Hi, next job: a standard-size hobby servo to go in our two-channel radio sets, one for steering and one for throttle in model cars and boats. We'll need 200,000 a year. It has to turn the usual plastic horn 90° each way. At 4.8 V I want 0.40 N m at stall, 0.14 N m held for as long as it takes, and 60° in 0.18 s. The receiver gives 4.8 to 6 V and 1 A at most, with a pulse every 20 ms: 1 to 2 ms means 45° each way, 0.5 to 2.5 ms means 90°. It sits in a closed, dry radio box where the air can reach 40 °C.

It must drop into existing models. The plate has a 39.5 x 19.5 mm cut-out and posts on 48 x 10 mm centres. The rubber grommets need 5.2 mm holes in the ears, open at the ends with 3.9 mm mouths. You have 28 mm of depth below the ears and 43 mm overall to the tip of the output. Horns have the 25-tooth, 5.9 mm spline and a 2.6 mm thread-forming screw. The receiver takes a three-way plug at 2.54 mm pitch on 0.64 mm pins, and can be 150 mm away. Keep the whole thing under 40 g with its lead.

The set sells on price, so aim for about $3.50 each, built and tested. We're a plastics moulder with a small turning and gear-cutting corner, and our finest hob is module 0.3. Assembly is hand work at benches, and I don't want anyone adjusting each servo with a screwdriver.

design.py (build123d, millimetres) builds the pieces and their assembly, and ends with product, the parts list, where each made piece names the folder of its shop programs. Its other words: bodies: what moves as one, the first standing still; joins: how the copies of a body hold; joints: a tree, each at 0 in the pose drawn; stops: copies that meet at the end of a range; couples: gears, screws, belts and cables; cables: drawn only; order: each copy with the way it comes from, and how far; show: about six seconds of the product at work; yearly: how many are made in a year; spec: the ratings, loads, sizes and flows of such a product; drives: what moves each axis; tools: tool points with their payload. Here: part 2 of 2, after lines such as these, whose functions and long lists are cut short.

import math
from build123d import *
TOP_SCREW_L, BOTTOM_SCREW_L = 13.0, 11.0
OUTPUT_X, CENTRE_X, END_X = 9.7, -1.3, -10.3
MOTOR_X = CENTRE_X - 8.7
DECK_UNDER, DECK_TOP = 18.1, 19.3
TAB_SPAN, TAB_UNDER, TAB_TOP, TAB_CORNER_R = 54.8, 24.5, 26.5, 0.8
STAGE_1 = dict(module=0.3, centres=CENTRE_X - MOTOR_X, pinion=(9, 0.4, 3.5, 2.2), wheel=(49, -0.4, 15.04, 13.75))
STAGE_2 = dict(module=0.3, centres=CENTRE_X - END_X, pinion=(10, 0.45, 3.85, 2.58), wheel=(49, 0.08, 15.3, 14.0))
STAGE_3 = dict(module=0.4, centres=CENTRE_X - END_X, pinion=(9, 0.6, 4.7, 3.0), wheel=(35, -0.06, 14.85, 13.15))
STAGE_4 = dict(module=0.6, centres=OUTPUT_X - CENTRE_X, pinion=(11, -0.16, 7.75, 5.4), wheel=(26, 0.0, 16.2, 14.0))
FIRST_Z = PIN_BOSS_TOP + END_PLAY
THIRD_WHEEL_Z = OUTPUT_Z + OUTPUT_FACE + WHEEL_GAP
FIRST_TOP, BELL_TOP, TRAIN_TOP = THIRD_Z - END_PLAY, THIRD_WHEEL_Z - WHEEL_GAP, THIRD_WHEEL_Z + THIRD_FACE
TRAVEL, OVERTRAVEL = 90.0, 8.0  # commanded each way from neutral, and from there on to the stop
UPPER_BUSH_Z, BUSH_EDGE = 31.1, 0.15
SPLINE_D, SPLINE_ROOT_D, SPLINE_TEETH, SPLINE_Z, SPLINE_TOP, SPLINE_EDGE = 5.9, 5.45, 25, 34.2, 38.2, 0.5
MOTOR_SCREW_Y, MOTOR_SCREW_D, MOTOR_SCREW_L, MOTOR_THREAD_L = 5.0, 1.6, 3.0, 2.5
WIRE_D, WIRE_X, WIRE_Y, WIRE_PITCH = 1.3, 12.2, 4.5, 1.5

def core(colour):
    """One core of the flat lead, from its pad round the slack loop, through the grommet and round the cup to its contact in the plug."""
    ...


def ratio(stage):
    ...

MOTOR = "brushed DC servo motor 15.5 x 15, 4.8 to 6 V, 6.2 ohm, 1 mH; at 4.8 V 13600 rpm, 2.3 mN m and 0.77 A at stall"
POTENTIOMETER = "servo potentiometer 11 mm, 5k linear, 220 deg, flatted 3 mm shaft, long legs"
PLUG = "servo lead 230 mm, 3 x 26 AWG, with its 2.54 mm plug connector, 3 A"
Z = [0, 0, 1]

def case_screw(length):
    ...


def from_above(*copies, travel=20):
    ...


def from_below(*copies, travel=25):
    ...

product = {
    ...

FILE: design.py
    "pieces": {
        "Case cup": {"folder": "case_cup", "material": "ABS", "finish": "black plastic"},
        "Gear frame": {"folder": "gear_frame", "material": "PA6-GF30", "finish": "black plastic"},
        "Gear cover": {"folder": "gear_cover", "material": "PA6-GF30", "finish": "#1b1e27 plastic"},
        "Motor pinion": {"folder": "motor_pinion", "material": "brass C360", "finish": "brass"},
        "First gear": {"folder": "first_gear", "material": "acetal (POM)", "finish": "white plastic"},
        "Second gear": {"folder": "second_gear", "material": "acetal (POM)", "finish": "white plastic"},
        "Third gear": {"folder": "third_gear", "material": "PA6-GF30", "finish": "black plastic"},
        "Output gear": {"folder": "output_gear", "material": "acetal (POM)", "finish": "#8fbdec plastic"},
        "Output bush": {"folder": "output_bush", "material": "brass C360", "finish": "brass"},
        "Control board": {"folder": "control_board", "material": "FR4", "finish": "green plastic"},
        "Grommet": {"folder": "grommet", "material": "TPU", "finish": "black rubber"},  # 70 Shore A
        "Top label": {"folder": "top_label", "material": "PET", "finish": "#343842 plastic"},
        "Side label": {"folder": "side_label", "material": "PET", "finish": "#26282c plastic"},
        "Front label": {"folder": "front_label", "material": "PET", "finish": "#26282c plastic"},
        "Motor": {"bought": MOTOR, "material": "steel", "finish": "zinc steel", "grams": 10.5,
                  "threads": [{"male": False, "d": MOTOR_SCREW_D, "pitch": 0.35, "from": [0, y, 0], "to": [0, y, -MOTOR_THREAD_L]} for y in (-MOTOR_SCREW_Y, MOTOR_SCREW_Y)]},
        "Motor rotor": {"bought": MOTOR, "material": "steel", "finish": "steel", "grams": 3.5},
        "Potentiometer": {"bought": POTENTIOMETER, "material": "PBT, tinned brass legs", "finish": "black plastic", "grams": 1.6},
        "Potentiometer shaft": {"bought": POTENTIOMETER, "material": "brass", "finish": "brass", "grams": 0.9},
        "Centre pin": {"bought": "hardened ground dowel pin 1.5 x 13, length +0/-0.1", "material": "hardened steel", "finish": "steel", "grams": 0.18},
        "End pin": {"bought": "hardened ground dowel pin 1.5 x 9, length +0/-0.1", "material": "hardened steel", "finish": "steel", "grams": 0.12},
        "Motor screw": {"bought": "ISO7045 M1.6x3", "finish": "zinc steel"},  # with a nylon locking patch
        "Top screw": case_screw(TOP_SCREW_L),
        "Bottom screw": case_screw(BOTTOM_SCREW_L),
        "Plug": {"bought": PLUG, "material": "PA66", "finish": "black plastic", "grams": 0.25},
        "Plug contact": {"bought": PLUG, "material": "phosphor bronze", "finish": "gold", "grams": 0.08},
    },
    "bodies": {
        "case": ["Case cup-1"],
        "output": ["Output gear-1", "Potentiometer shaft-1"],
        "third gear": ["Third gear-1"],
        "second gear": ["Second gear-1"],
        "first gear": ["First gear-1"],
        "rotor": ["Motor rotor-1", "Motor pinion-1"],
    },
    "joins": [
        ["Motor pinion-1", "Motor rotor-1", "press"],
        ["Motor-1", "Control board-1", "solder"],
        ["Potentiometer-1", "Control board-1", "solder"],
        ["Potentiometer-1", "Gear frame-1", "snap"],
        ["Potentiometer shaft-1", "Output gear-1", "press"],
        ["Centre pin-1", "Gear frame-1", "press"],
        ["End pin-1", "Gear frame-1", "press"],
        ["Output bush-1", "Gear frame-1", "press"],
        ["Output bush-2", "Gear cover-1", "press"],
        ["Grommet-1", "Case cup-1", "snap"],
        ["Top label-1", "Gear cover-1", "glue"],  # the labels are self-adhesive
        ["Side label-1", "Case cup-1", "glue"],
        ["Front label-1", "Case cup-1", "glue"],
    ],
    "joints": [
        {"name": "output", "type": "hinge", "on": "case", "moves": "output", "at": [OUTPUT_X, 0, UPPER_BUSH_Z], "axis": Z, "range": [-TRAVEL, TRAVEL]},
        {"name": "third gear", "type": "hinge", "on": "case", "moves": "third gear", "at": [CENTRE_X, 0, THIRD_WHEEL_Z], "axis": Z},
        {"name": "second gear", "type": "hinge", "on": "case", "moves": "second gear", "at": [END_X, 0, BELL_TOP], "axis": Z},
        {"name": "first gear", "type": "hinge", "on": "case", "moves": "first gear", "at": [CENTRE_X, 0, FIRST_Z], "axis": Z},
        {"name": "rotor", "type": "hinge", "on": "case", "moves": "rotor", "at": [MOTOR_X, 0, DECK_UNDER], "axis": Z},
    ],
    "stops": [{"joint": "output", "at": end, "between": ["Output gear-1", "Gear cover-1"]} for end in (-TRAVEL - OVERTRAVEL, TRAVEL + OVERTRAVEL)],
    "couples": [
        {"follows": "third gear", "drive": "output", "ratio": -ratio(STAGE_4), "between": ["Third gear-1", "Output gear-1"]},
        {"follows": "second gear", "drive": "third gear", "ratio": -ratio(STAGE_3), "between": ["Second gear-1", "Third gear-1"]},
        {"follows": "first gear", "drive": "second gear", "ratio": -ratio(STAGE_2), "between": ["First gear-1", "Second gear-1"]},
        {"follows": "rotor", "drive": "first gear", "ratio": -ratio(STAGE_1), "between": ["Motor pinion-1", "First gear-1"]},
    ],
    # At 4.8 V: 2.3 mN m x 245 x 0.72 (four meshes at 0.92) = 0.40 N m at stall, a third of it lasting; 13600 rpm / 245 = 60 degrees in 0.18 s
    "drives": [{"joint": "output", "by": ["Motor-1", "Motor rotor-1"], "rated": 0.14, "peak": 0.4, "speed": 333, "brake": False}],
    # On a horn's 10 mm hole it holds 1.4 kg for good and 4.1 kg at stall. The horn is an accessory, so the point is the spline's tip
    "tools": [{"on": "Output gear-1", "at": [OUTPUT_X, 0, SPLINE_TOP], "payload_kg": 1.4}],
    # Supply: 4.8 to 6 V, 1 A at most, from the receiver through the red and black cores (26 AWG) to J1; the set's switch cuts it.
    # Command: the yellow core carries a pulse every 20 ms to the decoder U1; 1 to 2 ms asks for 45 degrees each way, 0.5 to 2.5 ms for 90, and no pulse for more.
    #   Neutral and both ends are set for each servo at the final test, through this core, and kept in U1.
    # Motor: H-bridge Q1 to Q4 (4 A each), through the motor's own tags. U1 chops it at 20 kHz, so that the winding smooths the current and the can stays cool
    #   enough for the cup, the first wheel and the lead beside it. After 2 s of stall U1 cuts the duty to the lasting torque.
    # Potentiometer and logic: the 3.3 V rail from U2, 10 mA; the potentiometer through its own legs.
    "cables": [{"d": WIRE_D, "finish": finish, "through": core(colour)} for colour, finish in (("yellow", "#c9a227 plastic"), ("red", "#9c1f2b plastic"), ("black", "black plastic"))],
    "order": [
        {"put": ["Gear frame-1"]},
        from_above("Centre pin-1", "End pin-1"),
        {"group": "motor", "steps": [{"put": ["Motor-1", "Motor rotor-1"]}, from_above("Motor pinion-1", travel=6)]},
        from_below("@motor"),
        from_above("Motor screw-1", "Motor screw-2"),
        from_below("Potentiometer-1", "Potentiometer shaft-1"),  # pushed home by its body
        from_above("First gear-1"),
        from_above("Second gear-1"),
        from_above("Output bush-1"),
        from_above("Output gear-1"),
        from_above("Third gear-1"),  # teeth, pins and bushes are then greased
        {"group": "cover", "steps": [{"put": ["Gear cover-1"]}, from_below("Output bush-2", travel=15)]},
        from_above("@cover"),
        # The board comes with the lead on it. It is soldered to tags and legs only now, when motor and potentiometer have found their places
        from_below("Control board-1", travel=12),
        # The lead's crimped ends pass the window from inside and draw the grommet into it; the slack folds over the board as the cup goes on
        {"group": "cup", "steps": [{"put": ["Case cup-1"]}, {"put": ["Grommet-1"], "from": [-1, 0, 0], "travel": 6}]},
        from_below("@cup"),
        from_above("Top screw-1", "Top screw-2"),
        from_below("Bottom screw-1", "Bottom screw-2", travel=30),
        from_above("Top label-1", travel=8),
        {"put": ["Side label-1"], "from": [0, 1, 0], "travel": 8},
        {"put": ["Front label-1"], "from": [0, -1, 0], "travel": 8},
        # The crimped contacts are latched into the plug's housing last
        {"put": ["Plug-1", "Plug contact-1", "Plug contact-2", "Plug contact-3"], "from": [0, 1, 0], "travel": 10},
    ],
    "show": [{"move": {"output": 60}, "seconds": 1}, {"move": {"output": -60}, "seconds": 1.5}, {"move": {"output": TRAVEL}, "seconds": 1.5},
             {"move": {"output": -TRAVEL}, "seconds": 1.5}, {"move": {"output": 0}, "seconds": 1}],
    "spec": {"grams": 35, "size": [TAB_SPAN, None, SPLINE_TOP], "volts": 6, "watts": 6,
             "loads": [{"joint": "output", "newton_metres": 0.4}]},
}
